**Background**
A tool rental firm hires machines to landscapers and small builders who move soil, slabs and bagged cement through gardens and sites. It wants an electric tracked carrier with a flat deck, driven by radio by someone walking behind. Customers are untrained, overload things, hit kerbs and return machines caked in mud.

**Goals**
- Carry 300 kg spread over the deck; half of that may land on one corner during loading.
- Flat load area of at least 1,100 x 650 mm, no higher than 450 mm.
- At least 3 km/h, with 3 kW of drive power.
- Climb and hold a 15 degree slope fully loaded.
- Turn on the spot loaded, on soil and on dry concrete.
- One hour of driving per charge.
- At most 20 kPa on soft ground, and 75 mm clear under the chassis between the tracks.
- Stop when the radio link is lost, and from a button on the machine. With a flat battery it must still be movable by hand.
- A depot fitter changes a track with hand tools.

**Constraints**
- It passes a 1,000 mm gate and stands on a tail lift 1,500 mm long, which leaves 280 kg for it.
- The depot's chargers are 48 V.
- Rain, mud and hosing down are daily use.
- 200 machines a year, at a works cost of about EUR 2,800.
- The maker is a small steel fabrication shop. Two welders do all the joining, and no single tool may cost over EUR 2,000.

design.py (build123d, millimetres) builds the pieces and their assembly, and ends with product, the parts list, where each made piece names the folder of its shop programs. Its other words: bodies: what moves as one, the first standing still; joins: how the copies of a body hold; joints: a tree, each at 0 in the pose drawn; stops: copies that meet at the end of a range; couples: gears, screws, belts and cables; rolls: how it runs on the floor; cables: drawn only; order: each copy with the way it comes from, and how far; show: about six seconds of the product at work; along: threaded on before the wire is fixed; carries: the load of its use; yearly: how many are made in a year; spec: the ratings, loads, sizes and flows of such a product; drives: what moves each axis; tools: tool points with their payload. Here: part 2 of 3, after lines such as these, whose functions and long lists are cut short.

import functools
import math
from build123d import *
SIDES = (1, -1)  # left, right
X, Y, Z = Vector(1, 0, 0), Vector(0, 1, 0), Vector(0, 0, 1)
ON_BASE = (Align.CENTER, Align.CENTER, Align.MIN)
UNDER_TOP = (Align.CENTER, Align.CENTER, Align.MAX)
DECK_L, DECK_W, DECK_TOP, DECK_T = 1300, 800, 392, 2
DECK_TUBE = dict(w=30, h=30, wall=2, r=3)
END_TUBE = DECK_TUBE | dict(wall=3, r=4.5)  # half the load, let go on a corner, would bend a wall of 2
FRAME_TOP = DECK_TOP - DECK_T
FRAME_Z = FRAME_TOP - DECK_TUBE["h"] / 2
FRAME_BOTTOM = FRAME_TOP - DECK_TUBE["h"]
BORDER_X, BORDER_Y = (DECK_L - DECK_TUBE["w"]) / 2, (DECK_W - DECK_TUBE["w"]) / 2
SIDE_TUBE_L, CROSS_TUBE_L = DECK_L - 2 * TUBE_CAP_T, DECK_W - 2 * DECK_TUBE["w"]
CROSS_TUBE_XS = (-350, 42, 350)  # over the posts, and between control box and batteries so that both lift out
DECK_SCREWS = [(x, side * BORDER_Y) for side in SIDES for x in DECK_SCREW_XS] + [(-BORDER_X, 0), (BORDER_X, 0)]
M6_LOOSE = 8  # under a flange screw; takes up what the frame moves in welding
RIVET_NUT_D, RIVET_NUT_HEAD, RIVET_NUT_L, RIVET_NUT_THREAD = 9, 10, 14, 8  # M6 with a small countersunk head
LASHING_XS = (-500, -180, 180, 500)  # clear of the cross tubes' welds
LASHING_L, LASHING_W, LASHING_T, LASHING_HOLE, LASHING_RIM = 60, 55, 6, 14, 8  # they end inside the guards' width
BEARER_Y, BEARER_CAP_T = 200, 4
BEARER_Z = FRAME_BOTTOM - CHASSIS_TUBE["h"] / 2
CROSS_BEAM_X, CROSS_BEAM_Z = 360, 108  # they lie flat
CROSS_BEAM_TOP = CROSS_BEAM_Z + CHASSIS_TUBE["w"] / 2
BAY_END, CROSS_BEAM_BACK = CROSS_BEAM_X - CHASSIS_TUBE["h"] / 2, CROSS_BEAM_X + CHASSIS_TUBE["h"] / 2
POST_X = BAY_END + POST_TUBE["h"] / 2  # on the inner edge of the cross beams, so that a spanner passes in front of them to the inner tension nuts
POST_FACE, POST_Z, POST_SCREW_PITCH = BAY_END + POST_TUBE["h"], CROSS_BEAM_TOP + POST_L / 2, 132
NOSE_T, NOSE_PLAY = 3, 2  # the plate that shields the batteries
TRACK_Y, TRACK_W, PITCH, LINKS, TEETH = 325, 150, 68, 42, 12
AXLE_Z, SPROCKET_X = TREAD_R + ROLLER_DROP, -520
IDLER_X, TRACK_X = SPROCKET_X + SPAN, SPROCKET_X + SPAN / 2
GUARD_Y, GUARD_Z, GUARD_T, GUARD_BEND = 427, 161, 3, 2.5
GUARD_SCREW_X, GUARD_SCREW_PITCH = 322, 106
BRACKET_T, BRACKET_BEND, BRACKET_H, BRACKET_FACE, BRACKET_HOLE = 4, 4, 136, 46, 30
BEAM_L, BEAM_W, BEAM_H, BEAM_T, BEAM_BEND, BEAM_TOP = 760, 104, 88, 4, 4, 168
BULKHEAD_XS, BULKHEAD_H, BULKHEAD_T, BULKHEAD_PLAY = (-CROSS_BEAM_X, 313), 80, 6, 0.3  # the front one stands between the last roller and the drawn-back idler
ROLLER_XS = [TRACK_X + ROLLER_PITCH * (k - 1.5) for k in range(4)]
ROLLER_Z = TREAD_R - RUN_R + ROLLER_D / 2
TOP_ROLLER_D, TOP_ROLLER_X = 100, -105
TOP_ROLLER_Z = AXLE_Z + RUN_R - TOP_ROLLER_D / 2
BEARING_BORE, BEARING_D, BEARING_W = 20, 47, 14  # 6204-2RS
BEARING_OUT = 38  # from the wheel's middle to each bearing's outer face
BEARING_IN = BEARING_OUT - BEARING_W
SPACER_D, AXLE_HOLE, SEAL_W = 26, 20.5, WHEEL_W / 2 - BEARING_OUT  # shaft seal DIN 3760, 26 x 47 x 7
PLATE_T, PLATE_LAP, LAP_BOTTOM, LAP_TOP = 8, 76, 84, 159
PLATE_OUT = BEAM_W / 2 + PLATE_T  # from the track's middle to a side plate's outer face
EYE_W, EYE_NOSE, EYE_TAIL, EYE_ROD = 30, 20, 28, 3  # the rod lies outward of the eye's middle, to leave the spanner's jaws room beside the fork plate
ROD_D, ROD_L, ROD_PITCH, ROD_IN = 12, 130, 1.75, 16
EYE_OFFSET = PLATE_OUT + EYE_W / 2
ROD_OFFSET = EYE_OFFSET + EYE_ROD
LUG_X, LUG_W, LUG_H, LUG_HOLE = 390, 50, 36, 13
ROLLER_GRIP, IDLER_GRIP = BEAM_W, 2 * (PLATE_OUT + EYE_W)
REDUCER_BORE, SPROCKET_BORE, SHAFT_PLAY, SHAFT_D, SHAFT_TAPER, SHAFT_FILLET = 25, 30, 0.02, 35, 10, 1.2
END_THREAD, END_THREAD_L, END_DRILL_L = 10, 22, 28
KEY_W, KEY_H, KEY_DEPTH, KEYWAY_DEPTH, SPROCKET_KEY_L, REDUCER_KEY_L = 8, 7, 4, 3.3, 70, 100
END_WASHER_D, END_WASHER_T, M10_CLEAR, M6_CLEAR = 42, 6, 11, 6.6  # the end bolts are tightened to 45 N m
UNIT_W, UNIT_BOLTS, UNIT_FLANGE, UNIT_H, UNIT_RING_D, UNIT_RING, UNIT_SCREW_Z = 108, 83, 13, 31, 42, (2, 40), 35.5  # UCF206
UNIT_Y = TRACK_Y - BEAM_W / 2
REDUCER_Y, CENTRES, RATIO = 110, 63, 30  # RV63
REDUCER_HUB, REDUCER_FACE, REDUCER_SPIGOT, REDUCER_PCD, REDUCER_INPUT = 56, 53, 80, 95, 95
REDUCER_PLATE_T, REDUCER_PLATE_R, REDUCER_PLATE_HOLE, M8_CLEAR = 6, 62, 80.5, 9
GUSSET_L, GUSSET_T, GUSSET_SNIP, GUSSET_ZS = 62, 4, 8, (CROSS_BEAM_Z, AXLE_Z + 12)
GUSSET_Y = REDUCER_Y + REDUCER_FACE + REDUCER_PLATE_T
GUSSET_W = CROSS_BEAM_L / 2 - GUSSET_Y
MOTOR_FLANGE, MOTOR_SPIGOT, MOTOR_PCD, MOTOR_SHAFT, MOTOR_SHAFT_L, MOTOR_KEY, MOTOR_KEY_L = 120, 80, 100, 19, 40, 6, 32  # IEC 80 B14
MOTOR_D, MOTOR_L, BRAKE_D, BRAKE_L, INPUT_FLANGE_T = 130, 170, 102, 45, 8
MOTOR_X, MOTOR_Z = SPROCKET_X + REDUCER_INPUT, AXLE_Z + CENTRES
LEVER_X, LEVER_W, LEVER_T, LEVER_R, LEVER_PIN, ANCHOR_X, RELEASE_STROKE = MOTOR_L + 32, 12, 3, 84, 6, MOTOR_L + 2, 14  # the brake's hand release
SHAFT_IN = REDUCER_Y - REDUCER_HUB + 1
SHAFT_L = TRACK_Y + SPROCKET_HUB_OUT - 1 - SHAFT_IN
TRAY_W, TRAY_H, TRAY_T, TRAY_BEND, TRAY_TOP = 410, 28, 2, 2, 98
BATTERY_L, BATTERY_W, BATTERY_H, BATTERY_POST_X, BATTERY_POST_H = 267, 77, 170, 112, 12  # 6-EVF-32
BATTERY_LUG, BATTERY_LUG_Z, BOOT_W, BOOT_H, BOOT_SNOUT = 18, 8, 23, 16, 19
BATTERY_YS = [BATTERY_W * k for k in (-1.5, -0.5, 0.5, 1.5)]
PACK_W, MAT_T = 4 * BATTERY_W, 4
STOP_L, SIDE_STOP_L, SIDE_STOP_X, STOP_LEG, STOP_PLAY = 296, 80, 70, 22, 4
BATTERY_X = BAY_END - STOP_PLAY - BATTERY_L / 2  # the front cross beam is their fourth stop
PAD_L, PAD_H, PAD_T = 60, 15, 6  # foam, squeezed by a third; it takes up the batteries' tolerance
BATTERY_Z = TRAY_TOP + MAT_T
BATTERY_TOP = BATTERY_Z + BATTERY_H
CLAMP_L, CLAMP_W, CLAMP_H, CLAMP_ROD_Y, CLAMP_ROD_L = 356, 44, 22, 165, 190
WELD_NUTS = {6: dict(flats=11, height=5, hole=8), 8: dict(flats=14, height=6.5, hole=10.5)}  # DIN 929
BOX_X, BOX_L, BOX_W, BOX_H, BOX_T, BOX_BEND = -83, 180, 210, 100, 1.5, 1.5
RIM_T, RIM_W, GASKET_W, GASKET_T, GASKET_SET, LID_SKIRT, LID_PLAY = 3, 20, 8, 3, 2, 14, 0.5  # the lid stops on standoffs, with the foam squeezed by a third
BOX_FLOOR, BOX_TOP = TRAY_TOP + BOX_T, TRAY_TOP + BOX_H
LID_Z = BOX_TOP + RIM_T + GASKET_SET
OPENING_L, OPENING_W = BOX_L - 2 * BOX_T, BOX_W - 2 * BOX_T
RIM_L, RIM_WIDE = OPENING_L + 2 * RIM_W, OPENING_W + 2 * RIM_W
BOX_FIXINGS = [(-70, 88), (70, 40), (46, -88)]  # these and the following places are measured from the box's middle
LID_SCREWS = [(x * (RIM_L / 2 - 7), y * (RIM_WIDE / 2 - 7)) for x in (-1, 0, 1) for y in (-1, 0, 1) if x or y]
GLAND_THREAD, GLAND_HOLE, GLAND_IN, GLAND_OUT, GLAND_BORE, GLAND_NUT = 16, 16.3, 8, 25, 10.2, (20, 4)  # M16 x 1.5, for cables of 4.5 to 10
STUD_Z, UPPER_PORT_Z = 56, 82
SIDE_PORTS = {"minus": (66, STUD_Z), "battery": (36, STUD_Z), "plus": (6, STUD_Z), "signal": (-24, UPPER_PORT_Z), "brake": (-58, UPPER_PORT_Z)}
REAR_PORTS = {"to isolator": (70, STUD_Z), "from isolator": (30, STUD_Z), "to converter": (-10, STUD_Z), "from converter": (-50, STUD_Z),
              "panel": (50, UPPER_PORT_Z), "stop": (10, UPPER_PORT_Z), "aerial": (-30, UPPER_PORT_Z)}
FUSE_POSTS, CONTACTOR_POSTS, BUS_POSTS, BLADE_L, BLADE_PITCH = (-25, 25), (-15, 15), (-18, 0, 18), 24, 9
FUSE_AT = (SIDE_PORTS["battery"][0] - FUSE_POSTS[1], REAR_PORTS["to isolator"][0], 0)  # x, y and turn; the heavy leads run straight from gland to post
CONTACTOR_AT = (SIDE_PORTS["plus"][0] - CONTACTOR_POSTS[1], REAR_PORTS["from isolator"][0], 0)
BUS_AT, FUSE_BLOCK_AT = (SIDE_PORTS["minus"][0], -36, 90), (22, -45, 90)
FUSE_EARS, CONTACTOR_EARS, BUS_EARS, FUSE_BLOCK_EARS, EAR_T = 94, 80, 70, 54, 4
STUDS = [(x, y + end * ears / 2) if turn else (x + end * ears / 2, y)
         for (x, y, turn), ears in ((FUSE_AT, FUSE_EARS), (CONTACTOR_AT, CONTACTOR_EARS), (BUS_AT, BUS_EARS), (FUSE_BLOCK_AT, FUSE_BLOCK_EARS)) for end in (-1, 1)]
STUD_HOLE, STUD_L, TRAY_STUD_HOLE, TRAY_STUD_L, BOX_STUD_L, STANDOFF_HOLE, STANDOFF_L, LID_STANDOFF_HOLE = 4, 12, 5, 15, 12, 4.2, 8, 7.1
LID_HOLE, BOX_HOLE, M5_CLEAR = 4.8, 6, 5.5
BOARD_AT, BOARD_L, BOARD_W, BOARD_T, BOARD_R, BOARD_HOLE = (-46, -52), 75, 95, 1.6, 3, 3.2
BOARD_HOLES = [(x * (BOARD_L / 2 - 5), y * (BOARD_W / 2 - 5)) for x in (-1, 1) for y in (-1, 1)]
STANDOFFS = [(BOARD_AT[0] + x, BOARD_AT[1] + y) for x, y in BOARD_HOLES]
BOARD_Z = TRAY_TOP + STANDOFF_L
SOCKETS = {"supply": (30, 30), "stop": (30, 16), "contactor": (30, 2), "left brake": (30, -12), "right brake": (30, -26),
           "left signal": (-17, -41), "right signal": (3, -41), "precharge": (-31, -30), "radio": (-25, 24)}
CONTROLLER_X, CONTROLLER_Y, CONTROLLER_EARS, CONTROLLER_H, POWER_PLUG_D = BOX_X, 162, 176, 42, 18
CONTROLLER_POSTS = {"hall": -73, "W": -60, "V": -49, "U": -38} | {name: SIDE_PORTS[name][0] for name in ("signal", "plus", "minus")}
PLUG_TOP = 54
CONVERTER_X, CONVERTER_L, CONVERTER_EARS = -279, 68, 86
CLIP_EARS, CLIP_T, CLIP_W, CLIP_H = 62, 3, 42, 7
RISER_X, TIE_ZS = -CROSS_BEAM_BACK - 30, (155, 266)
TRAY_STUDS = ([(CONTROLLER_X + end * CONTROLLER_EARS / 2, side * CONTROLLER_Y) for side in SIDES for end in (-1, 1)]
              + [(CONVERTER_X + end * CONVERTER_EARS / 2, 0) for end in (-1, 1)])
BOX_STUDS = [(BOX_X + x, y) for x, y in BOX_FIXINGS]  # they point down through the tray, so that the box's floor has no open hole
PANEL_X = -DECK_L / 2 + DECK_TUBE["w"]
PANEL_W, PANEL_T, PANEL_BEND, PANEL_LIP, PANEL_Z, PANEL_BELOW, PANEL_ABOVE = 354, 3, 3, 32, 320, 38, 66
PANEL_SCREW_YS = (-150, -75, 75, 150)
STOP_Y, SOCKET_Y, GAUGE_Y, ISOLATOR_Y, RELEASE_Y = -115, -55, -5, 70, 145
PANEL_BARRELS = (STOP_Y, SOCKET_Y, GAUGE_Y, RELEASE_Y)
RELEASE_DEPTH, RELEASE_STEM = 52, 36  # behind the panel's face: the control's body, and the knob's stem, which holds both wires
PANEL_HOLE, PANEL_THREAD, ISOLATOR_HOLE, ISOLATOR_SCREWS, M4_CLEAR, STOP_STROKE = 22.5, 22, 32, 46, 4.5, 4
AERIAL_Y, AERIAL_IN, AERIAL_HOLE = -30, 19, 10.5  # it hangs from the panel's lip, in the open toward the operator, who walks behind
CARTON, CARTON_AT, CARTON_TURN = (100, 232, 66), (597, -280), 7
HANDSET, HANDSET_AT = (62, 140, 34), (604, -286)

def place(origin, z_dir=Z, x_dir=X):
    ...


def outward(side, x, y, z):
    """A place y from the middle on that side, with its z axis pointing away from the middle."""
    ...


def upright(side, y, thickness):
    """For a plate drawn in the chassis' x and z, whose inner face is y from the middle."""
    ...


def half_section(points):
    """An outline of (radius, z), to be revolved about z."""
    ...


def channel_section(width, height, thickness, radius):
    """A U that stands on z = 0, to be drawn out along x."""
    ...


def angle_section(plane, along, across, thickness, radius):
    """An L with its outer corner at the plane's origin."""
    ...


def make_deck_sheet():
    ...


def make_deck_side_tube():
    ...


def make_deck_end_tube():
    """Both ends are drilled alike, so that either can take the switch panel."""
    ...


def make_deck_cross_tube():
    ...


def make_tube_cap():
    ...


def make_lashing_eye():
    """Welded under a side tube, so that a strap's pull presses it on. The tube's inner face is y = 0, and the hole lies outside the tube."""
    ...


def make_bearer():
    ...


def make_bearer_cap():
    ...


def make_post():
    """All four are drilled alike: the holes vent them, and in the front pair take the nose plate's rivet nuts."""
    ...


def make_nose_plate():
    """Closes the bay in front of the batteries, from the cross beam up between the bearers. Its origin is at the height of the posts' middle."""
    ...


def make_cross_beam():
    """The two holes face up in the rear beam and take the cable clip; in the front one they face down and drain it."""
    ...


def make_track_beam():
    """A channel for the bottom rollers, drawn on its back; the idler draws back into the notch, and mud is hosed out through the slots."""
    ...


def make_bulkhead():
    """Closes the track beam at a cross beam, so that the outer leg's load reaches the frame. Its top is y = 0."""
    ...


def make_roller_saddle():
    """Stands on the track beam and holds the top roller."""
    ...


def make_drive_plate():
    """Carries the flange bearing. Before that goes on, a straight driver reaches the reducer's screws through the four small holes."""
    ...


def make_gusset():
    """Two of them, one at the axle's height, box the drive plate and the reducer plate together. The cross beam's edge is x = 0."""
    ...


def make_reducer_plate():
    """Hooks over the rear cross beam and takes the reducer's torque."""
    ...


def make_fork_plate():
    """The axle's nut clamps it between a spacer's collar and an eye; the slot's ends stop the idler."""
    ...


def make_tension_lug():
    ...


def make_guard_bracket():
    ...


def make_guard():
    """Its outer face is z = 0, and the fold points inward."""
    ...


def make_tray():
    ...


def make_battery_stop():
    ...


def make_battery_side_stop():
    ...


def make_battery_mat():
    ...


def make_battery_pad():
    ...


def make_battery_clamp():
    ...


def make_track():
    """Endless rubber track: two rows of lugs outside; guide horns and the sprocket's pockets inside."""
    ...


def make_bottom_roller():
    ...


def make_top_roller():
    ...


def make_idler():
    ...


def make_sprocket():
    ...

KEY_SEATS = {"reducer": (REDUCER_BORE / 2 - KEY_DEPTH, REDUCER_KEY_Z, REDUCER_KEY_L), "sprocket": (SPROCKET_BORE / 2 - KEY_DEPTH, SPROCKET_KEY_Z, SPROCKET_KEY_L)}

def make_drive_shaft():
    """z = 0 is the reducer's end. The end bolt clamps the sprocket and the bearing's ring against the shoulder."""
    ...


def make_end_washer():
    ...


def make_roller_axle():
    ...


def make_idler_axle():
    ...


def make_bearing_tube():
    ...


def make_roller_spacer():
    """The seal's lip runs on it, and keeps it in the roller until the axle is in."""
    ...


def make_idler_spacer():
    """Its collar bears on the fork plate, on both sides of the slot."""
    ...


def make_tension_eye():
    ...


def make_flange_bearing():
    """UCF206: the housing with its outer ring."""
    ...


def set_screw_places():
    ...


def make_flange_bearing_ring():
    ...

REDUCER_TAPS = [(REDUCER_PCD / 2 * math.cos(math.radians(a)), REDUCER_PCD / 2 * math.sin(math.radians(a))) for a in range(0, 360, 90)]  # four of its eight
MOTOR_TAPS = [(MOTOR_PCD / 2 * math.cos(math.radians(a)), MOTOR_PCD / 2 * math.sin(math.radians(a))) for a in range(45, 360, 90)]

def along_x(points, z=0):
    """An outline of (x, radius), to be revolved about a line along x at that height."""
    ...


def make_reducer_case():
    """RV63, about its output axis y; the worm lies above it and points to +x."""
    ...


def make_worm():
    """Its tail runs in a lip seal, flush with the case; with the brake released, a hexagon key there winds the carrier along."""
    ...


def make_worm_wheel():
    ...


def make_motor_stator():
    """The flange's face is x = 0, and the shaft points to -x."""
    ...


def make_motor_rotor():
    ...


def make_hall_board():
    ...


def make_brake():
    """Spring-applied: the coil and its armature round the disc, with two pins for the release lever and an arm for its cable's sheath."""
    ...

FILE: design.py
def make_brake_lever():
    """A stirrup round the brake, about its pins; pulled toward the motor, it lifts the armature off the disc."""
    inside = BRAKE_D / 2 + 0.5
    with BuildPart() as lever:
        with BuildSketch(Plane.YZ):
            RectangleRounded(2 * (inside + LEVER_T + 2), 2 * (inside + LEVER_T), 30 + LEVER_T)
            with Locations((-(inside + LEVER_R) / 2, 0)):
                SlotCenterToCenter(LEVER_R - inside, 10)
            RectangleRounded(2 * (inside + 2), 2 * inside, 30, mode=Mode.SUBTRACT)
            with Locations((LEVER_W / 2, 0)):
                Rectangle(BRAKE_D, 2 * BRAKE_D, align=(Align.MIN, Align.CENTER), mode=Mode.SUBTRACT)
        extrude(amount=LEVER_W / 2, both=True)
        Hole(LEVER_PIN / 2 + 0.05)
    return lever.part


def make_brake_disc():
    with BuildPart() as disc:
        revolve(along_x([(MOTOR_L + 2, 7.5), (MOTOR_L + 2, 40), (MOTOR_L + 8, 40), (MOTOR_L + 8, 14), (MOTOR_L + 22, 14), (MOTOR_L + 22, 7.5)]), Axis.X)
    return disc.part


# ---------------------------------------------------------------- control box and panel

def side_port(side, name):
    """A gland's place on the box's outer face, with z pointing out."""
    x, z = SIDE_PORTS[name]
    return place((BOX_X + x, side * BOX_W / 2, TRAY_TOP + z), side * Y)


def rear_port(name):
    y, z = REAR_PORTS[name]
    return place((BOX_X - BOX_L / 2, y, TRAY_TOP + z), -X, Y)


def make_control_box():
    """Floor, front and back in one U, drawn with x across the chassis and y to the rear."""
    with BuildPart() as box:
        extrude(channel_section(BOX_L, BOX_H, BOX_T, BOX_BEND), OPENING_W / 2, both=True)
        with BuildSketch():
            for places, hole in ((BOX_FIXINGS, TRAY_STUD_HOLE), (STUDS, STUD_HOLE), (STANDOFFS, STANDOFF_HOLE)):
                with Locations(*[(y, -x) for x, y in places]):
                    Circle(hole / 2)
        extrude(amount=BOX_T, mode=Mode.SUBTRACT)
        with Locations(*[place((y, BOX_L / 2, z), Y) for y, z in REAR_PORTS.values()]):
            Hole(GLAND_HOLE / 2, BOX_T)
    return box.part


def make_box_side():
    with BuildPart() as wall:
        with BuildSketch() as outline:
            Rectangle(BOX_L, BOX_H, align=(Align.CENTER, Align.MIN))
            fillet(outline.vertices().group_by(Axis.Y)[0], BOX_T + BOX_BEND)
            with Locations(*SIDE_PORTS.values()):
                Circle(GLAND_HOLE / 2, mode=Mode.SUBTRACT)
        extrude(amount=BOX_T)
    return wall.part


def make_box_rim():
    """One unbroken face for the gasket; the lid's screws lie outside it."""
    with BuildPart() as rim:
        with BuildSketch():
            RectangleRounded(RIM_L, RIM_WIDE, 6)
            Rectangle(OPENING_L, OPENING_W, mode=Mode.SUBTRACT)
            with Locations(*LID_SCREWS):
                Circle(LID_STANDOFF_HOLE / 2, mode=Mode.SUBTRACT)
        extrude(amount=RIM_T)
    return rim.part


def make_lid_gasket():
    with BuildPart() as gasket:
        with BuildSketch():
            RectangleRounded(OPENING_L + 2 * GASKET_W, OPENING_W + 2 * GASKET_W, GASKET_W)
            RectangleRounded(OPENING_L, OPENING_W, 2, mode=Mode.SUBTRACT)
        extrude(amount=GASKET_T)
    return gasket.part


LID_W = RIM_WIDE + 2 * (BOX_BEND + BOX_T + LID_PLAY)


def make_box_lid():
    """Drawn on its back; a skirt hangs toward each track."""
    with BuildPart() as lid:
        extrude(channel_section(LID_W, LID_SKIRT, BOX_T, BOX_BEND), RIM_L / 2, both=True)
        with Locations(*LID_SCREWS):
            Hole(LID_HOLE / 2)
    return lid.part


PANEL_HOLES = ([(y, 0, PANEL_HOLE) for y in PANEL_BARRELS] + [(ISOLATOR_Y, 0, ISOLATOR_HOLE)]
               + [(ISOLATOR_Y + end * ISOLATOR_SCREWS / 2, 0, M4_CLEAR) for end in (-1, 1)] + [(y, FRAME_Z - PANEL_Z, M6_LOOSE) for y in PANEL_SCREW_YS])


def make_switch_panel():
    """Its face is z = 0; the holes of 22.5 are those of IEC 60947-5-1."""
    with BuildPart() as panel:
        extrude(angle_section(Plane((0, -PANEL_BELOW, 0), x_dir=Y, z_dir=X), PANEL_BELOW + PANEL_ABOVE, PANEL_LIP, PANEL_T, PANEL_BEND), PANEL_W / 2, both=True)
        for x, y, d in PANEL_HOLES:
            with Locations((x, y)):
                Hole(d / 2)
        with Locations(place((AERIAL_Y, -PANEL_BELOW, AERIAL_IN), -Y)):
            Hole(AERIAL_HOLE / 2, PANEL_T)
    return panel.part


def make_receiver_board():
    with BuildPart() as board:
        with BuildSketch():
            RectangleRounded(BOARD_L, BOARD_W, BOARD_R)
            with Locations(*BOARD_HOLES):
                Circle(BOARD_HOLE / 2, mode=Mode.SUBTRACT)
        extrude(amount=BOARD_T)
    return board.part


# ---------------------------------------------------------------- bought electrics

def eared_block(size, ears, hole, posts=(), post_d=8, post_top=STUD_Z - BOX_T + 6):
    """A moulded body on a foot with two fixing holes, and a row of terminal posts on top."""
    with BuildPart() as block:
        with BuildSketch():
            RectangleRounded(ears + 14, min(size[1], 30), 5)
            with GridLocations(ears, 0, 2, 1):
                Circle(hole / 2, mode=Mode.SUBTRACT)
        extrude(amount=EAR_T)
        with BuildSketch():
            RectangleRounded(size[0], size[1], 4)
        extrude(amount=size[2])
        for x in posts:
            with Locations((x, 0, size[2])):
                Cylinder(post_d / 2, post_top - size[2], align=ON_BASE)
                Cylinder(post_d * 0.9, 3, align=ON_BASE)
    return block.part


def make_main_fuse():
    with BuildPart() as holder:
        add(eared_block((74, 26, 38), FUSE_EARS, M4_CLEAR, FUSE_POSTS))
        with Locations((0, 0, 38)):
            Box(29, 19, 10, align=ON_BASE)  # the MEGA fuse
    return holder.part


def make_contactor():
    with BuildPart() as contactor:
        add(eared_block((60, 42, 46), CONTACTOR_EARS, M4_CLEAR, CONTACTOR_POSTS))
        with Locations((-15, -23, 26)):
            Box(12, 4, 10)  # coil plug
    return contactor.part


def make_minus_bar():
    return eared_block((52, 22, 44), BUS_EARS, M4_CLEAR, BUS_POSTS, 6)


def make_fuse_block():
    with BuildPart() as block:
        add(eared_block((36, 32, 20), FUSE_BLOCK_EARS, M4_CLEAR))
        with Locations((0, 0, 20)):
            with GridLocations(BLADE_L, BLADE_PITCH, 2, 3):
                Box(4, 6, 8, align=ON_BASE)
            with GridLocations(0, BLADE_PITCH, 1, 3):
                Box(11, 4, 9, align=ON_BASE)  # three blade fuses
    return block.part


def make_controller():
    """Potted in a finned case; every lead ends in a sealed, keyed plug."""
    with BuildPart() as controller:
        add(eared_block((160, 74, CONTROLLER_H), CONTROLLER_EARS, M5_CLEAR))
        with Locations(*[(0, side * 37, z) for side in SIDES for z in range(8, 40, 7)]):
            Box(170, 14, 4, mode=Mode.SUBTRACT)  # fins
        for name, x in CONTROLLER_POSTS.items():
            with Locations((x, 0, CONTROLLER_H)):
                if name in ("plus", "minus"):
                    Cylinder(POWER_PLUG_D / 2, STUD_Z + 8 - CONTROLLER_H, align=ON_BASE)
                else:
                    Box(9, 18, PLUG_TOP - CONTROLLER_H, align=ON_BASE)
    return controller.part


def make_converter():
    with BuildPart() as converter:
        add(eared_block((CONVERTER_L, 74, 28), CONVERTER_EARS, M5_CLEAR))
        with Locations((0, 0, 28)), GridLocations(0, 9, 1, 7):
            Box(CONVERTER_L, 5, 10, mode=Mode.SUBTRACT)  # fins
    return converter.part


def make_battery():
    with BuildPart() as battery:
        with BuildSketch():
            RectangleRounded(BATTERY_L, BATTERY_W, 4)
        extrude(amount=BATTERY_H)
        with Locations((0, 0, BATTERY_H)), GridLocations(2 * BATTERY_POST_X, 0, 2, 1):
            Box(BATTERY_LUG, BATTERY_LUG, 4, align=ON_BASE)
            Cylinder(4, BATTERY_POST_H, align=ON_BASE)
    return battery.part


def make_terminal_boot():
    """Pushed over a battery's terminal; the lead leaves by the snout, along x."""
    with BuildPart() as boot:
        Box(BOOT_W, BOOT_W, BOOT_H, align=ON_BASE)
        fillet(boot.edges().group_by(Axis.Z)[-1], 2)
        with BuildSketch(Plane.YZ):
            with Locations((0, BATTERY_LUG_Z)):
                Circle(5.5)
        extrude(amount=BOOT_SNOUT)
        with Locations(place((BOOT_SNOUT, 0, BATTERY_LUG_Z), X, Y)):
            Hole(3.6, BOOT_SNOUT)
        Box(BATTERY_LUG, BATTERY_LUG, BOOT_H - 2.5, align=ON_BASE, mode=Mode.SUBTRACT)
    return boot.part


def make_cable_gland():
    with BuildPart() as gland:
        add(hexagon(19, 3.5))
        revolve(half_section([(0, -GLAND_IN), (GLAND_THREAD / 2, -GLAND_IN), (GLAND_THREAD / 2, 0), (7.6, 0), (7.6, 5.5), (10.6, 5.5), (10.6, GLAND_OUT - 6),
                              (7.6, GLAND_OUT), (0, GLAND_OUT)]), Axis.Z)
        Hole(GLAND_BORE / 2)
    return gland.part


def make_gland_nut():
    with BuildPart() as nut:
        add(hexagon(*GLAND_NUT))
        Hole(GLAND_THREAD / 2)
    return nut.part


def make_cable_clip():
    with BuildPart() as clip:
        Box(CLIP_EARS + 14, 16, CLIP_T, align=ON_BASE)
        Box(CLIP_W + 2 * CLIP_T, 16, CLIP_H + CLIP_T, align=ON_BASE)
        Box(CLIP_W, 16, CLIP_H, align=ON_BASE, mode=Mode.SUBTRACT)
        with GridLocations(CLIP_EARS, 0, 2, 1):
            Hole(M5_CLEAR / 2)
    return clip.part


def make_cable_tie():
    """Binds the panel's thin leads to its two heavy ones."""
    with BuildPart() as tie:
        with BuildSketch():
            SlotOverall(39, CLIP_H + 2)
            with Locations((0, CLIP_H / 2 + 2.5)):
                Rectangle(6, 5)
            SlotOverall(37, CLIP_H, mode=Mode.SUBTRACT)
        extrude(amount=4.8)
    return tie.part


def make_aerial():
    with BuildPart() as aerial:
        revolve(half_section([(0, -10), (5, -10), (5, 0), (11, 0), (11, 6), (5, 14), (4, 80), (0, 82)]), Axis.Z)
    return aerial.part


def panel_barrel(bezel, depth):
    """A part for a 22 mm hole: the panel's face is z = 0, and z points to the operator."""
    with BuildPart() as barrel:
        revolve(half_section([(0, -depth), (10, -depth), (10, -14), (PANEL_THREAD / 2, -14), (PANEL_THREAD / 2, 0), (15, 0), (15, bezel - 1), (14, bezel), (0, bezel)]), Axis.Z)
    return barrel.part


def make_stop_switch():
    with BuildPart() as switch:
        add(panel_barrel(16, 42))
        revolve(half_section([(0, 4 - STOP_STROKE), (8.1, 4 - STOP_STROKE), (8.1, 8), (6.1, 8), (6.1, 16), (0, 16)]), Axis.Z, mode=Mode.SUBTRACT)
    return switch.part


def make_stop_button():
    under = 16 + STOP_STROKE
    with BuildPart() as button:
        with BuildSketch(Plane.XZ):
            with BuildLine():
                Polyline((0, 33), (0, 4), (8, 4), (8, 8), (6, 8), (6, under), (20, under), (20, 29))
                ThreePointArc((20, 29), (10, 32), (0, 33))
            make_face()
        revolve(axis=Axis.Z)
    return button.part


def make_release_control():
    with BuildPart() as control:
        add(panel_barrel(6, RELEASE_DEPTH))
        revolve(half_section([(0, -RELEASE_DEPTH), (5.7, -RELEASE_DEPTH), (5.7, -RELEASE_STEM), (7.1, -RELEASE_STEM), (7.1, RELEASE_STROKE - 30),
                              (4.1, RELEASE_STROKE - 30), (4.1, 6), (0, 6)]), Axis.Z, mode=Mode.SUBTRACT)
    return control.part


def make_release_knob():
    """Pulled out it draws both cables; let go, it springs back and the brakes close."""
    with BuildPart() as knob:
        revolve(half_section([(0, -RELEASE_STEM), (7, -RELEASE_STEM), (7, -30), (4, -30), (4, 6), (7, 6), (7, 16), (16, 18), (16, 24), (0, 25)]), Axis.Z)
    return knob.part


def make_charge_socket():
    with BuildPart() as socket:
        add(panel_barrel(8, 26))
        with Locations((0, 0, 8)):
            Hole(8, 3)
            with PolarLocations(4, 3):
                Hole(1.2, 14)  # female, since the battery is behind it
    return socket.part


def make_battery_gauge():
    with BuildPart() as gauge:
        add(panel_barrel(7, 38))
        with Locations((0, 0, 7)):
            Box(20, 11, 1, mode=Mode.SUBTRACT)
    return gauge.part


def make_isolator():
    with BuildPart() as isolator:
        with BuildSketch(Plane.XY.offset(-PANEL_T)):
            RectangleRounded(60, 52, 6)
        extrude(amount=-36)
        with Locations((0, 0, -PANEL_T)):
            Hole(6.05, 14)
            with Locations((0, 0, -10)):
                Cylinder(9.1, 4, align=UNDER_TOP, mode=Mode.SUBTRACT)
            with GridLocations(ISOLATOR_SCREWS, 0, 2, 1):
                Hole(2, 10)
        with BuildSketch(Plane.XY.offset(-PANEL_T - 36)):
            SlotOverall(48, 22)
        extrude(amount=-16)  # the cover over both studs
    return isolator.part


def make_isolator_knob():
    with BuildPart() as knob:
        revolve(half_section([(0, -PANEL_T - 14), (9, -PANEL_T - 14), (9, -PANEL_T - 10.1), (6, -PANEL_T - 10.1), (6, 0.2 - PANEL_T), (15, 0.2 - PANEL_T), (15, 4), (0, 4)]), Axis.Z)
        with BuildSketch(Plane.XY.offset(4)):
            SlotOverall(29, 8, rotation=90)
        extrude(amount=10)
    return knob.part


def make_charger_carton():
    with BuildPart() as carton:
        Box(*CARTON, align=ON_BASE)
        with Locations(Rot(0, 0, -CARTON_TURN) * Pos(BORDER_X - CARTON_AT[0], -BORDER_Y - CARTON_AT[1])):
            Cylinder(7, 6, align=ON_BASE, mode=Mode.SUBTRACT)  # dented by the deck's corner screw
    return carton.part


def make_handset():
    with BuildPart() as handset:
        Box(*HANDSET, align=ON_BASE)
        fillet(handset.edges(), 7)
        with Locations(*[place((x, -HANDSET[1] / 2, 14), -Y) for x in (-13, 13)], place((-16, HANDSET[1] / 2, 20), Y)):
            Cylinder(6, 10, align=ON_BASE)
    return handset.part


# ---------------------------------------------------------------- standard parts

HEXAGONS = {4: 7, 5: 8, 6: 10, 8: 13, 10: 16, 12: 18, 16: 24, 22: 26}  # across flats
WASHERS = {8: (8.4, 16, 1.6), 10: (10.5, 20, 2), 12: (13, 24, 2.5), 16: (17, 30, 3)}  # ISO 7089
SPRING_WASHERS = {6: (6.1, 11.8, 1.6), 8: (8.1, 14.8, 2), 10: (10.2, 18.1, 2.2)}  # DIN 127 B
NUT_H = {4: 3.2, 5: 4.7, 8: 6.8, 10: 8.4, 12: 10.8, 16: 14.8}


def hexagon(across_flats, height):
    corner, flat = across_flats * 0.58, across_flats / 2
    with BuildPart() as prism:
        with BuildSketch():
            RegularPolygon(flat, 6, major_radius=False)
        extrude(amount=height)
        revolve(half_section([(0, 0), (corner, 0), (corner, height - flat / 9), (flat * 0.95, height), (0, height)]), Axis.Z, mode=Mode.INTERSECT)
    return prism.part


def shank(d, length, point=0.6):
    return half_section([(0, -length), (max(d / 2 - point, 0.4), -length), (d / 2, point - length), (d / 2, 0), (0, 0)])


def make_hex_bolt(d, length):
    with BuildPart() as bolt:
        add(hexagon(HEXAGONS[d], {6: 4, 10: 6.4}[d]))
        revolve(shank(d, length), Axis.Z)
    return bolt.part


def make_flange_screw(length):
    with BuildPart() as screw:
        add(hexagon(8, 5.8))
        revolve(half_section([(0, 0), (6.75, 0), (6.75, 1), (4, 2), (0, 2)]), Axis.Z)
        revolve(shank(6, length), Axis.Z)
    return screw.part


def make_pan_screw(d, length, head, height):
    with BuildPart() as screw:
        Cylinder(head / 2, height, align=ON_BASE)
        fillet(screw.edges().sort_by(Axis.Z)[-1], height / 2)
        with Locations((0, 0, height)), PolarLocations(0, 2, 0, 180):
            Box(head / 2, d / 5, height, mode=Mode.SUBTRACT)
        revolve(shank(d, length, 0.4), Axis.Z)
    return screw.part


def make_cap_screw(d, length):
    with BuildPart() as screw:
        Cylinder(HEXAGONS[d] / 2, d, align=ON_BASE)
        chamfer(screw.edges().sort_by(Axis.Z)[-1], d / 10)
        with BuildSketch(Plane.XY.offset(d)):
            RegularPolygon(0.375 * d, 6, major_radius=False)
        extrude(amount=-0.55 * d, mode=Mode.SUBTRACT)
        revolve(shank(d, length), Axis.Z)
    return screw.part


def make_set_screw():
    with BuildPart() as screw:
        revolve(shank(6, 6), Axis.Z)
        with BuildSketch():
            RegularPolygon(1.5, 6, major_radius=False)
        extrude(amount=-2.3, mode=Mode.SUBTRACT)
    return screw.part


def make_rod(d, length):
    with BuildPart() as rod:
        revolve(shank(d, length), Axis.Z)
    return rod.part


def make_nut(d, height=None, collar=0):
    height = height or NUT_H[d]
    with BuildPart() as nut:
        add(hexagon(HEXAGONS[d], height))
        if collar:
            with Locations((0, 0, height)):
                Cone(HEXAGONS[d] * 0.47, HEXAGONS[d] * 0.4, collar, align=ON_BASE)
        Hole(d / 2)
    return nut.part


def make_weld_nut(d):
    with BuildPart() as nut:
        add(hexagon(WELD_NUTS[d]["flats"], WELD_NUTS[d]["height"]))
        Cylinder(WELD_NUTS[d]["hole"] / 2 - 0.1, 0.8, align=UNDER_TOP)
        Hole(d / 2)
    return nut.part


def make_rivet_nut(wall=DECK_TUBE["wall"]):
    """As set: the bulge lies behind the tube's wall."""
    r, head, plain = RIVET_NUT_D / 2, RIVET_NUT_HEAD / 2, RIVET_NUT_L - RIVET_NUT_THREAD
    with BuildPart() as nut:
        revolve(half_section([(3.5, 0), (head, 0), (r, r - head), (r, -wall), (r + 1.5, -wall), (r + 1.5, -wall - 1.6), (r, -wall - 1.6),
                              (r, -RIVET_NUT_L), (3, -RIVET_NUT_L), (3, -plain), (3.5, -plain)]), Axis.Z)
    return nut.part


def make_spring_washer(d):
    """Pressed flat."""
    bore, outside, height = SPRING_WASHERS[d]
    with BuildPart() as ring:
        add(make_ring(bore, outside, height))
        Box(outside, d / 10, height, align=(Align.MIN, Align.CENTER, Align.MIN), mode=Mode.SUBTRACT)
    return ring.part


def make_ring(bore, outside, height):
    with BuildPart() as ring:
        Cylinder(outside / 2, height, align=ON_BASE)
        Hole(bore / 2)
    return ring.part


def make_bearing_outer():
    with BuildPart() as ring:
        Cylinder(BEARING_D / 2, BEARING_W, align=ON_BASE)
        chamfer(ring.edges().filter_by(GeomType.CIRCLE), 0.3)
        Hole(14.4)
    return ring.part


def make_wheel_seal():
    """z = 0 lies on the bearing; the lip stands clear of its inner ring."""
    case, lip = BEARING_D / 2, SPACER_D / 2
    with BuildPart() as seal:
        revolve(half_section([(case - 2, 0), (case, 0), (case, SEAL_W), (lip + 1, SEAL_W), (lip + 1, 3.5), (lip, 2.5), (lip, 2), (lip + 1, 1), (lip + 3, 1),
                              (lip + 3, SEAL_W - 2), (case - 2, SEAL_W - 2)]), Axis.Z)
    return seal.part


def make_key(width, height, length):
    with BuildPart() as key:
        with BuildSketch():
            SlotOverall(length, width)
        extrude(amount=height)
    return key.part


def make_stud(d, length):
    with BuildPart() as stud:
        Cylinder(d / 2, length, align=ON_BASE)
    return stud.part


# ---------------------------------------------------------------- where the pieces stand

BOTTOM_ROLLERS = [outward(side, x, TRACK_Y, ROLLER_Z) for side in SIDES for x in ROLLER_XS]
TOP_ROLLERS = [outward(side, TOP_ROLLER_X, TRACK_Y, TOP_ROLLER_Z) for side in SIDES]
IDLERS = [outward(side, IDLER_X, TRACK_Y, AXLE_Z) for side in SIDES]
ROLLERS = BOTTOM_ROLLERS + TOP_ROLLERS
WHEELS = ROLLERS + IDLERS
GRIPS = [ROLLER_GRIP] * len(ROLLERS) + [IDLER_GRIP] * len(IDLERS)
FLIP = Rot(180, 0, 0)
BOTH_ENDS = (Rot(0, 0, 0), FLIP)  # outboard, inboard
BEARINGS = [wheel * end * Pos(0, 0, BEARING_IN) for wheel in WHEELS for end in BOTH_ENDS]
ROD_YS = [side * (TRACK_Y + way * ROD_OFFSET) for side in SIDES for way in (1, -1)]
NUT_SEATS = [place((x, y, AXLE_Z), way * X, Z) for y in ROD_YS for x, way in ((LUG_X + PLATE_T, 1), (LUG_X, -1))]
SHAFTS = [outward(side, SPROCKET_X, SHAFT_IN, AXLE_Z) for side in SIDES]
SHAFT_ENDS = [shaft * Pos(0, 0, SHAFT_L + 1) for shaft in SHAFTS]
FLANGE_UNITS = [place((SPROCKET_X, side * UNIT_Y, AXLE_Z), side * Y, -side * X) for side in SIDES]
SET_SCREW_SEATS = [unit * seat * Pos(0, 0, -SHAFT_PLAY / 2) for unit in FLANGE_UNITS for seat in set_screw_places()]
UNIT_BOLT_SEATS = [outward(side, SPROCKET_X + x * UNIT_BOLTS / 2, UNIT_Y + UNIT_FLANGE, AXLE_Z + z * UNIT_BOLTS / 2) for side in SIDES for x in (-1, 1) for z in (-1, 1)]
UNIT_NUT_SEATS = [seat * Pos(0, 0, -UNIT_FLANGE - PLATE_T) * FLIP for seat in UNIT_BOLT_SEATS]
REDUCERS = [Pos(SPROCKET_X, side * REDUCER_Y, AXLE_Z) for side in SIDES]
MOTORS = [Pos(MOTOR_X, side * REDUCER_Y, MOTOR_Z) for side in SIDES]
BRAKES = [motor * turn for motor, turn in zip(MOTORS, BOTH_ENDS)]  # both levers point inboard
REDUCER_BOLT_SEATS = [outward(side, SPROCKET_X + x, REDUCER_Y + REDUCER_FACE + REDUCER_PLATE_T, AXLE_Z + z) for side in SIDES for x, z in REDUCER_TAPS]
MOTOR_BOLT_SEATS = [motor * place((-INPUT_FLANGE_T, y, z), -X, Y) for motor in MOTORS for y, z in MOTOR_TAPS]
GUARD_SCREW_SEATS = [outward(side, end * GUARD_SCREW_X, GUARD_Y, GUARD_Z + up * GUARD_SCREW_PITCH / 2) for side in SIDES for end in (-1, 1) for up in (-1, 1)]
GUARD_BRACKETS = [place((end * (GUARD_SCREW_X - BRACKET_HOLE), side * (GUARD_Y - GUARD_T), GUARD_Z), -side * Y, -end * side * Z) for side in SIDES for end in (-1, 1)]
SIDE_STOPS = [place((BATTERY_X + end * SIDE_STOP_X, side * (PACK_W / 2 + STOP_PLAY), TRAY_TOP), Z, side * X) for side in SIDES for end in (-1, 1)]
PAD_Z = BATTERY_Z + 1 + PAD_H / 2
BATTERY_PADS = ([place((BATTERY_X + end * (BATTERY_L / 2 + STOP_PLAY), y, PAD_Z), -end * X, Y) for end in (-1, 1) for y in BATTERY_YS]
                + [place((stop.position.X, stop.position.Y, PAD_Z), -stop.y_axis.direction) for stop in SIDE_STOPS])
CLAMP_RODS = [Pos(BATTERY_X, side * CLAMP_ROD_Y, 0) for side in SIDES]
# Each battery's rear and front terminal, and the way that its lead leaves: the links lie between neighbours
BOOT_TURNS = ((180, 90), (90, -90), (-90, 90), (180, -90))
BOOTS = [Pos(BATTERY_X + end * BATTERY_POST_X, y, BATTERY_TOP) * Rot(0, 0, turn) for y, turns in zip(BATTERY_YS, BOOT_TURNS) for end, turn in zip((-1, 1), turns)]
GLANDS = [side_port(side, name) for side in SIDES for name in SIDE_PORTS] + [rear_port(name) for name in REAR_PORTS]
AERIAL = Pos(PANEL_X + AERIAL_IN, AERIAL_Y, PANEL_Z - PANEL_BELOW) * FLIP
PANEL = place((PANEL_X, 0, PANEL_Z), X, Y)


def in_box(at, z=BOX_FLOOR):
    return Pos(BOX_X + at[0], at[1], z) * Rot(0, 0, at[2] if at[2:] else 0)


def on_panel(y):
    return place((PANEL_X, y, PANEL_Z), -X, Y)


def key_seat(name):
    floor, z, _ = KEY_SEATS[name]
    return place((floor, 0, z), X, Z)


def on_washer(seat, d, kind=WASHERS):
    return seat * Pos(0, 0, kind[d][2])


TRAY_NUT_SEATS = [Pos(x, y, TRAY_TOP + EAR_T) for x, y in TRAY_STUDS] + [Pos(x, y, TRAY_TOP - TRAY_T) * FLIP for x, y in BOX_STUDS]
NOSE_FIXINGS = [place((POST_FACE, side * BEARER_Y, POST_Z + up * POST_SCREW_PITCH / 2), X, Y) for side in SIDES for up in (-1, 1)]
PANEL_FIXINGS = [place((PANEL_X, y, FRAME_Z), X, Y) for y in PANEL_SCREW_YS]
RIVET_NUT_SEATS = [Pos(x, y, FRAME_TOP) for x, y in DECK_SCREWS[:-2]] + NOSE_FIXINGS
END_NUT_SEATS = [Pos(x, y, FRAME_TOP) for x, y in DECK_SCREWS[-2:]] + PANEL_FIXINGS  # in the end tubes' thicker wall

if __name__ == "__main__":
    piece = functools.cache(lambda make, *sizes: make(*sizes))
    washer = {d: make_ring(*sizes) for d, sizes in WASHERS.items()}

    assembly = Compound(children=[
        *[place((0, side * TRACK_Y, BEAM_TOP), -Z) * piece(make_track_beam) for side in SIDES],  # Track beam
        *[place((x - BULKHEAD_T / 2, side * TRACK_Y, BEAM_TOP - BEAM_T), X, Y) * piece(make_bulkhead) for side in SIDES for x in BULKHEAD_XS],  # Bulkhead
        *[Pos(TOP_ROLLER_X, side * TRACK_Y, BEAM_TOP) * piece(make_roller_saddle) for side in SIDES],  # Roller saddle
        *[upright(side, TRACK_Y - PLATE_OUT, PLATE_T) * piece(make_drive_plate) for side in SIDES],  # Drive plate
        *[upright(side, y, PLATE_T) * piece(make_fork_plate) for side in SIDES for y in (TRACK_Y + BEAM_W / 2, TRACK_Y - PLATE_OUT)],  # Fork plate
        *[place((LUG_X, side * (TRACK_Y + way * PLATE_OUT), AXLE_Z), X, side * way * Y) * piece(make_tension_lug) for side in SIDES for way in (1, -1)],  # Tension lug
        *[seat * piece(make_guard_bracket) for seat in GUARD_BRACKETS],  # Guard bracket
        *[seat * FLIP * Pos(0, 0, GUARD_T + BRACKET_T) * piece(make_weld_nut, 6) for seat in GUARD_SCREW_SEATS],  # Bracket nut
        *[place((end * CROSS_BEAM_X, 0, CROSS_BEAM_Z), end * X, Y) * piece(make_cross_beam) for end in (-1, 1)],  # Cross beam
        *[Pos(-CROSS_BEAM_BACK, side * (GUSSET_Y + GUSSET_W / 2), z - GUSSET_T / 2) * piece(make_gusset) for side in SIDES for z in GUSSET_ZS],  # Gusset
        *[upright(side, REDUCER_Y + REDUCER_FACE, REDUCER_PLATE_T) * piece(make_reducer_plate) for side in SIDES],  # Reducer plate
        Pos(0, 0, TRAY_TOP - TRAY_T) * make_tray(),  # Tray-1
        place((BATTERY_X - BATTERY_L / 2 - STOP_PLAY, 0, TRAY_TOP), Z, Y) * make_battery_stop(),  # Battery stop-1
        *[seat * piece(make_battery_side_stop) for seat in SIDE_STOPS],  # Battery side stop
        *[rod * Pos(0, 0, TRAY_TOP) * piece(make_weld_nut, 8) for rod in CLAMP_RODS],  # Weld nut
        *[Pos(x, y, TRAY_TOP - TRAY_T) * piece(make_stud, TRAY_STUD_HOLE, TRAY_STUD_L) for x, y in TRAY_STUDS],  # Tray stud
        *[place((end * POST_X, side * BEARER_Y, POST_Z), end * X, Z) * piece(make_post) for side in SIDES for end in (-1, 1)],  # Post
        *[Pos(0, side * BEARER_Y, BEARER_Z) * piece(make_bearer) for side in SIDES],  # Bearer
        *[place((end * DECK_L / 2, side * BEARER_Y, BEARER_Z), end * X, Y) * piece(make_bearer_cap) for side in SIDES for end in (-1, 1)],  # Bearer cap
        *[Pos(0, side * BORDER_Y, FRAME_Z) * piece(make_deck_side_tube) for side in SIDES],  # Deck side tube
        *[place((end * BORDER_X, 0, FRAME_Z), Z, -end * Y) * piece(make_deck_end_tube) for end in (-1, 1)],  # Deck end tube
        *[place((x, 0, FRAME_Z), Z, Y) * piece(make_deck_cross_tube) for x in CROSS_TUBE_XS],  # Deck cross tube
        *[place((end * SIDE_TUBE_L / 2, side * BORDER_Y, FRAME_Z), end * X, Y) * piece(make_tube_cap) for side in SIDES for end in (-1, 1)],  # Tube cap
        *[place((x, side * (DECK_W / 2 - DECK_TUBE["w"]), FRAME_BOTTOM - LASHING_T), Z, side * X) * piece(make_lashing_eye) for side in SIDES for x in LASHING_XS],  # Lashing eye
        *[seat * piece(make_rivet_nut) for seat in RIVET_NUT_SEATS],  # Rivet nut
        *[seat * piece(make_rivet_nut, END_TUBE["wall"]) for seat in END_NUT_SEATS],  # End rivet nut
        Pos(0, 0, FRAME_TOP) * make_deck_sheet(),  # Deck sheet-1
        *[Pos(x, y, DECK_TOP) * piece(make_flange_screw, 16) for x, y in DECK_SCREWS],  # Deck screw
        *[place((0, side * GUARD_Y, GUARD_Z), -side * Y, side * X) * piece(make_guard) for side in SIDES],  # Guard
        *[seat * piece(make_flange_screw, 14) for seat in GUARD_SCREW_SEATS],  # Guard screw
        place((POST_FACE, 0, POST_Z), X, Y) * make_nose_plate(),  # Nose plate-1
        *[seat * Pos(0, 0, NOSE_T) * piece(make_flange_screw, 16) for seat in NOSE_FIXINGS],  # Nose screw

        *[Pos(TRACK_X, side * TRACK_Y, AXLE_Z) * piece(make_track) for side in SIDES],  # Track
        *[wheel * piece(make_bottom_roller) for wheel in BOTTOM_ROLLERS],  # Bottom roller
        *[wheel * piece(make_top_roller) for wheel in TOP_ROLLERS],  # Top roller
        *[wheel * piece(make_idler) for wheel in IDLERS],  # Idler
        *[seat * piece(make_bearing_outer) for seat in BEARINGS],  # Bearing outer ring
        *[seat * piece(make_ring, BEARING_BORE, 28.6, BEARING_W) for seat in BEARINGS],  # Bearing inner ring
        *[seat * Pos(0, 0, BEARING_W) * piece(make_wheel_seal) for seat in BEARINGS],  # Wheel seal
        *[wheel * Pos(0, 0, -BEARING_IN) * piece(make_bearing_tube) for wheel in WHEELS],  # Bearing tube
        *[wheel * end * Pos(0, 0, BEARING_OUT) * piece(make_roller_spacer) for wheel in ROLLERS for end in BOTH_ENDS],  # Roller spacer
        *[wheel * end * Pos(0, 0, BEARING_OUT) * piece(make_idler_spacer) for wheel in IDLERS for end in BOTH_ENDS],  # Idler spacer
        *[wheel * Pos(0, 0, ROLLER_GRIP / 2) * piece(make_roller_axle) for wheel in ROLLERS],  # Roller axle
        *[wheel * Pos(0, 0, IDLER_GRIP / 2) * piece(make_idler_axle) for wheel in IDLERS],  # Idler axle
        *[wheel * FLIP * Pos(0, 0, grip / 2) * washer[16] for wheel, grip in zip(WHEELS, GRIPS)],  # Axle washer
        *[on_washer(wheel * FLIP * Pos(0, 0, grip / 2), 16) * piece(make_nut, 16, None, 4.8) for wheel, grip in zip(WHEELS, GRIPS)],  # Axle nut
        *[wheel * end * Pos(0, 0, EYE_OFFSET) * piece(make_tension_eye) for wheel in IDLERS for end in BOTH_ENDS],  # Tension eye
        *[place((IDLER_X - EYE_TAIL + ROD_IN, y, AXLE_Z), X, Y) * piece(make_rod, ROD_D, ROD_L) for y in ROD_YS],  # Tension rod
        *[seat * washer[ROD_D] for seat in NUT_SEATS],  # Tension washer
        *[on_washer(seat, ROD_D) * piece(make_nut, ROD_D) for seat in NUT_SEATS],  # Tension nut

        *[outward(side, SPROCKET_X, TRACK_Y, AXLE_Z) * piece(make_sprocket) for side in SIDES],  # Sprocket
        *[shaft * piece(make_drive_shaft) for shaft in SHAFTS],  # Drive shaft
        *[shaft * key_seat("sprocket") * piece(make_key, KEY_W, KEY_H, SPROCKET_KEY_L) for shaft in SHAFTS],  # Sprocket key
        *[shaft * key_seat("reducer") * piece(make_key, KEY_W, KEY_H, REDUCER_KEY_L) for shaft in SHAFTS],  # Reducer key
        *[end * piece(make_end_washer) for end in SHAFT_ENDS],  # End washer
        *[end * Pos(0, 0, END_WASHER_T) * piece(make_spring_washer, END_THREAD) for end in SHAFT_ENDS],  # End spring washer
        *[on_washer(end * Pos(0, 0, END_WASHER_T), END_THREAD, SPRING_WASHERS) * piece(make_hex_bolt, END_THREAD, 25) for end in SHAFT_ENDS],  # End bolt
        *[unit * piece(make_flange_bearing) for unit in FLANGE_UNITS],  # Flange bearing
        *[unit * piece(make_flange_bearing_ring) for unit in FLANGE_UNITS],  # Flange bearing ring
        *[seat * piece(make_set_screw) for seat in SET_SCREW_SEATS],  # Set screw
        *[seat * washer[10] for seat in UNIT_BOLT_SEATS + UNIT_NUT_SEATS],  # Flange washer
        *[on_washer(seat, 10) * piece(make_hex_bolt, 10, 40) for seat in UNIT_BOLT_SEATS],  # Flange bolt
        *[on_washer(seat, 10) * piece(make_nut, 10, None, 3) for seat in UNIT_NUT_SEATS],  # Flange nut
        *[reducer * piece(make_reducer_case) for reducer in REDUCERS],  # Reducer case
        *[reducer * Pos(0, 0, CENTRES) * piece(make_worm) for reducer in REDUCERS],  # Worm
        *[outward(side, SPROCKET_X, REDUCER_Y, AXLE_Z) * piece(make_worm_wheel) for side in SIDES],  # Worm wheel
        *[seat * piece(make_spring_washer, 8) for seat in REDUCER_BOLT_SEATS],  # Reducer washer
        *[on_washer(seat, 8, SPRING_WASHERS) * piece(make_cap_screw, 8, 20) for seat in REDUCER_BOLT_SEATS],  # Reducer bolt
        *[motor * piece(make_motor_stator) for motor in MOTORS],  # Motor stator
        *[motor * piece(make_motor_rotor) for motor in MOTORS],  # Motor rotor
        *[motor * piece(make_hall_board) for motor in MOTORS],  # Hall sensor board
        *[brake * piece(make_brake) for brake in BRAKES],  # Brake
        *[brake * Pos(LEVER_X, 0, 0) * piece(make_brake_lever) for brake in BRAKES],  # Brake lever
        *[motor * piece(make_brake_disc) for motor in MOTORS],  # Brake disc
        *[motor * Pos(-MOTOR_SHAFT_L / 2, 0, 6) * piece(make_key, MOTOR_KEY, MOTOR_KEY, MOTOR_KEY_L) for motor in MOTORS],  # Motor key
        *[seat * piece(make_spring_washer, 6) for seat in MOTOR_BOLT_SEATS],  # Motor washer
        *[on_washer(seat, 6, SPRING_WASHERS) * piece(make_hex_bolt, 6, 20) for seat in MOTOR_BOLT_SEATS],  # Motor bolt

        Pos(BATTERY_X, 0, TRAY_TOP) * make_battery_mat(),  # Battery mat-1
        *[seat * piece(make_battery_pad) for seat in BATTERY_PADS],  # Battery pad
        *[Pos(BATTERY_X, y, BATTERY_Z) * Rot(0, 0, 180 * k) * piece(make_battery) for k, y in enumerate(BATTERY_YS)],  # Battery
        *[seat * piece(make_terminal_boot) for seat in BOOTS],  # Terminal boot
        place((BATTERY_X, 0, BATTERY_TOP), Z, Y) * make_battery_clamp(),  # Battery clamp-1
        *[rod * Pos(0, 0, TRAY_TOP - TRAY_T + CLAMP_ROD_L) * piece(make_rod, 8, CLAMP_ROD_L) for rod in CLAMP_RODS],  # Clamp rod
        *[rod * Pos(0, 0, BATTERY_TOP + TRAY_T) * washer[8] for rod in CLAMP_RODS],  # Clamp washer
        *[on_washer(rod * Pos(0, 0, BATTERY_TOP + TRAY_T), 8) * piece(make_nut, 8, None, 2.4) for rod in CLAMP_RODS],  # Clamp nut
        *[Pos(CONTROLLER_X, side * CONTROLLER_Y, TRAY_TOP) * piece(make_controller) for side in SIDES],  # Motor controller
        Pos(CONVERTER_X, 0, TRAY_TOP) * make_converter(),  # Converter-1
        place((BOX_X, 0, TRAY_TOP), Z, Y) * make_control_box(),  # Control box-1
        *[Pos(BOX_X, 0, TRAY_TOP) * upright(side, OPENING_W / 2, BOX_T) * piece(make_box_side) for side in SIDES],  # Box side
        Pos(BOX_X, 0, BOX_TOP) * make_box_rim(),  # Box rim-1
        Pos(BOX_X, 0, BOX_TOP + RIM_T) * make_lid_gasket(),  # Lid gasket-1
        Pos(BOX_X, 0, LID_Z + BOX_T) * FLIP * make_box_lid(),  # Box lid-1
        *[in_box(at, BOX_TOP) * piece(make_ring, 4, LID_STANDOFF_HOLE, RIM_T + GASKET_SET) for at in LID_SCREWS],  # Lid standoff
        *[in_box(at, LID_Z + BOX_T) * piece(make_pan_screw, 4, 8, 8, 3.1) for at in LID_SCREWS],  # Lid screw
        *[port * piece(make_cable_gland) for port in GLANDS],  # Cable gland
        *[port * Pos(0, 0, -BOX_T) * FLIP * piece(make_gland_nut) for port in GLANDS],  # Gland nut
        *[Pos(x, y, BOX_FLOOR) * FLIP * piece(make_stud, TRAY_STUD_HOLE, BOX_STUD_L) for x, y in BOX_STUDS],  # Box stud
        *[in_box(at, TRAY_TOP) * piece(make_stud, STUD_HOLE, STUD_L) for at in STUDS],  # Stud
        *[in_box(at, BOX_FLOOR + EAR_T) * piece(make_nut, 4, None, 1.8) for at in STUDS],  # Stud nut
        in_box(FUSE_AT) * make_main_fuse(),  # Main fuse-1
        in_box(CONTACTOR_AT) * make_contactor(),  # Contactor-1
        in_box(BUS_AT) * make_minus_bar(),  # Minus terminal bar-1
        in_box(FUSE_BLOCK_AT) * make_fuse_block(),  # Fuse block-1
        *[in_box(at, TRAY_TOP) * piece(make_ring, 3, STANDOFF_HOLE, STANDOFF_L) for at in STANDOFFS],  # Standoff
        in_box(BOARD_AT, BOARD_Z) * make_receiver_board(),  # Receiver board-1
        *[in_box(at, BOARD_Z + BOARD_T) * piece(make_pan_screw, 3, 6, 5.6, 2.4) for at in STANDOFFS],  # Board screw
        AERIAL * make_aerial(),  # Aerial-1
        AERIAL * Pos(0, 0, -PANEL_T) * FLIP * make_nut(10, 5),  # Aerial nut-1
        place((-CROSS_BEAM_X, 0, CROSS_BEAM_TOP), Z, Y) * make_cable_clip(),  # Cable clip-1
        *[Pos(-CROSS_BEAM_X, side * CLIP_EARS / 2, CROSS_BEAM_TOP + CLIP_T) * piece(make_pan_screw, 5, 10, 9.5, 3.7) for side in SIDES],  # Clip screw
        *[place((RISER_X, 0.5, z), Z, Y) * piece(make_cable_tie) for z in TIE_ZS],  # Cable tie
        PANEL * make_switch_panel(),  # Switch panel-1
        on_panel(STOP_Y) * make_stop_switch(),  # Stop switch-1
        on_panel(STOP_Y) * make_stop_button(),  # Stop button-1
        on_panel(SOCKET_Y) * make_charge_socket(),  # Charge socket-1
        on_panel(GAUGE_Y) * make_battery_gauge(),  # Battery gauge-1
        on_panel(ISOLATOR_Y) * make_isolator(),  # Isolator-1
        on_panel(ISOLATOR_Y) * make_isolator_knob(),  # Isolator knob-1
        on_panel(RELEASE_Y) * make_release_control(),  # Release control-1
        on_panel(RELEASE_Y) * make_release_knob(),  # Release knob-1
        *[PANEL * Pos(y, 0, PANEL_T) * piece(make_nut, PANEL_THREAD, 4) for y in PANEL_BARRELS],  # Panel nut
        *[on_panel(ISOLATOR_Y + end * ISOLATOR_SCREWS / 2) * piece(make_pan_screw, 4, 12, 8, 3.1) for end in (-1, 1)],  # Isolator screw
        *[seat * Pos(0, 0, PANEL_T) * piece(make_flange_screw, 16) for seat in PANEL_FIXINGS],  # Panel screw
        *[seat * piece(make_nut, 5, None, 1.5) for seat in TRAY_NUT_SEATS],  # Tray nut
        Pos(*CARTON_AT, DECK_TOP) * Rot(0, 0, CARTON_TURN) * make_charger_carton(),  # Charger carton-1
        Pos(*HANDSET_AT, DECK_TOP + CARTON[2]) * Rot(0, 0, CARTON_TURN) * make_handset(),  # Handset-1
    ])


# ---------------------------------------------------------------- the harness

def cable(d, colour, *corners, ends=("chassis", "chassis")):
    """A cable through those corners, each rounded to a radius of a little over three diameters; its ends lie on those bodies."""
    points = [Vector(corner) for corner in corners]
    ways = [(b - a).normalized() for a, b in zip(points, points[1:])]
    through = [(points[0], ways[0])]
    for corner, before, after in zip(points[1:], ways, ways[1:]):
        reach = 3.3 * d * math.tan(math.radians(before.get_angle(after)) / 2)
        through += [(corner - before * reach, before), (corner + after * reach, after)]
    through.append((points[-1], ways[-1]))
    on = [ends[0], *["chassis"] * (len(through) - 2), ends[1]]
    return {"d": d, "finish": f"{colour} rubber", "through": [[body, [round(v, 1) for v in at], [round(v, 3) for v in way]] for body, (at, way) in zip(on, through)]}


def post(at, along):
    return (in_box(at, TRAY_TOP + STUD_Z) * Pos(along, 0, 0)).position


def blade(fuse, end):
    """A terminal of the fuse block: fuse 1 guards the converter and the gauge, 0 the charge socket, -1 the lead to the contactor's output; end 1 is the feed."""
    return (in_box(FUSE_BLOCK_AT) * Pos(end * BLADE_L / 2, fuse * BLADE_PITCH, 28)).position


def socket(name):
    return Vector(BOX_X + BOARD_AT[0] + SOCKETS[name][0], BOARD_AT[1] + SOCKETS[name][1], BOARD_Z + BOARD_T + 7)


def controller_plug(side, name, z=PLUG_TOP):
    return Vector(CONTROLLER_X + CONTROLLER_POSTS[name], side * CONTROLLER_Y, TRAY_TOP + z)


def battery_post(number, end):
    return Vector(BATTERY_X + end * BATTERY_POST_X, BATTERY_YS[number], BATTERY_TOP + BATTERY_LUG_Z)


def level(point, z):
    return Vector(point.X, point.Y, z)


def over(point, z):
    """Above that point, z over the tray."""
    return level(point, TRAY_TOP + z)


def off(port, distance):
    """On a gland's axis, so far outside the box."""
    return (port * Pos(0, 0, distance)).position


def arch(d, colour, start, z, end):
    return cable(d, colour, start, over(start, z), over(end, z), end)


def to_panel(d, port, lane, end):
    """From a gland in the box's back, under the clip on the cross beam, up between the reducers and out to a part on the panel."""
    low = CROSS_BEAM_TOP + CLIP_H / 2
    return [off(port, GLAND_OUT + 2 * d), (-CROSS_BEAM_X + 45, lane, low), (RISER_X, lane, low), (RISER_X, lane, PANEL_Z),
            (RISER_X - 80 + 2 * abs(lane), lane, PANEL_Z), (end.X + 25 + 2 * d, end.Y, end.Z), end]


def panel_post(y, depth):
    return Vector(PANEL_X + depth, y, PANEL_Z)
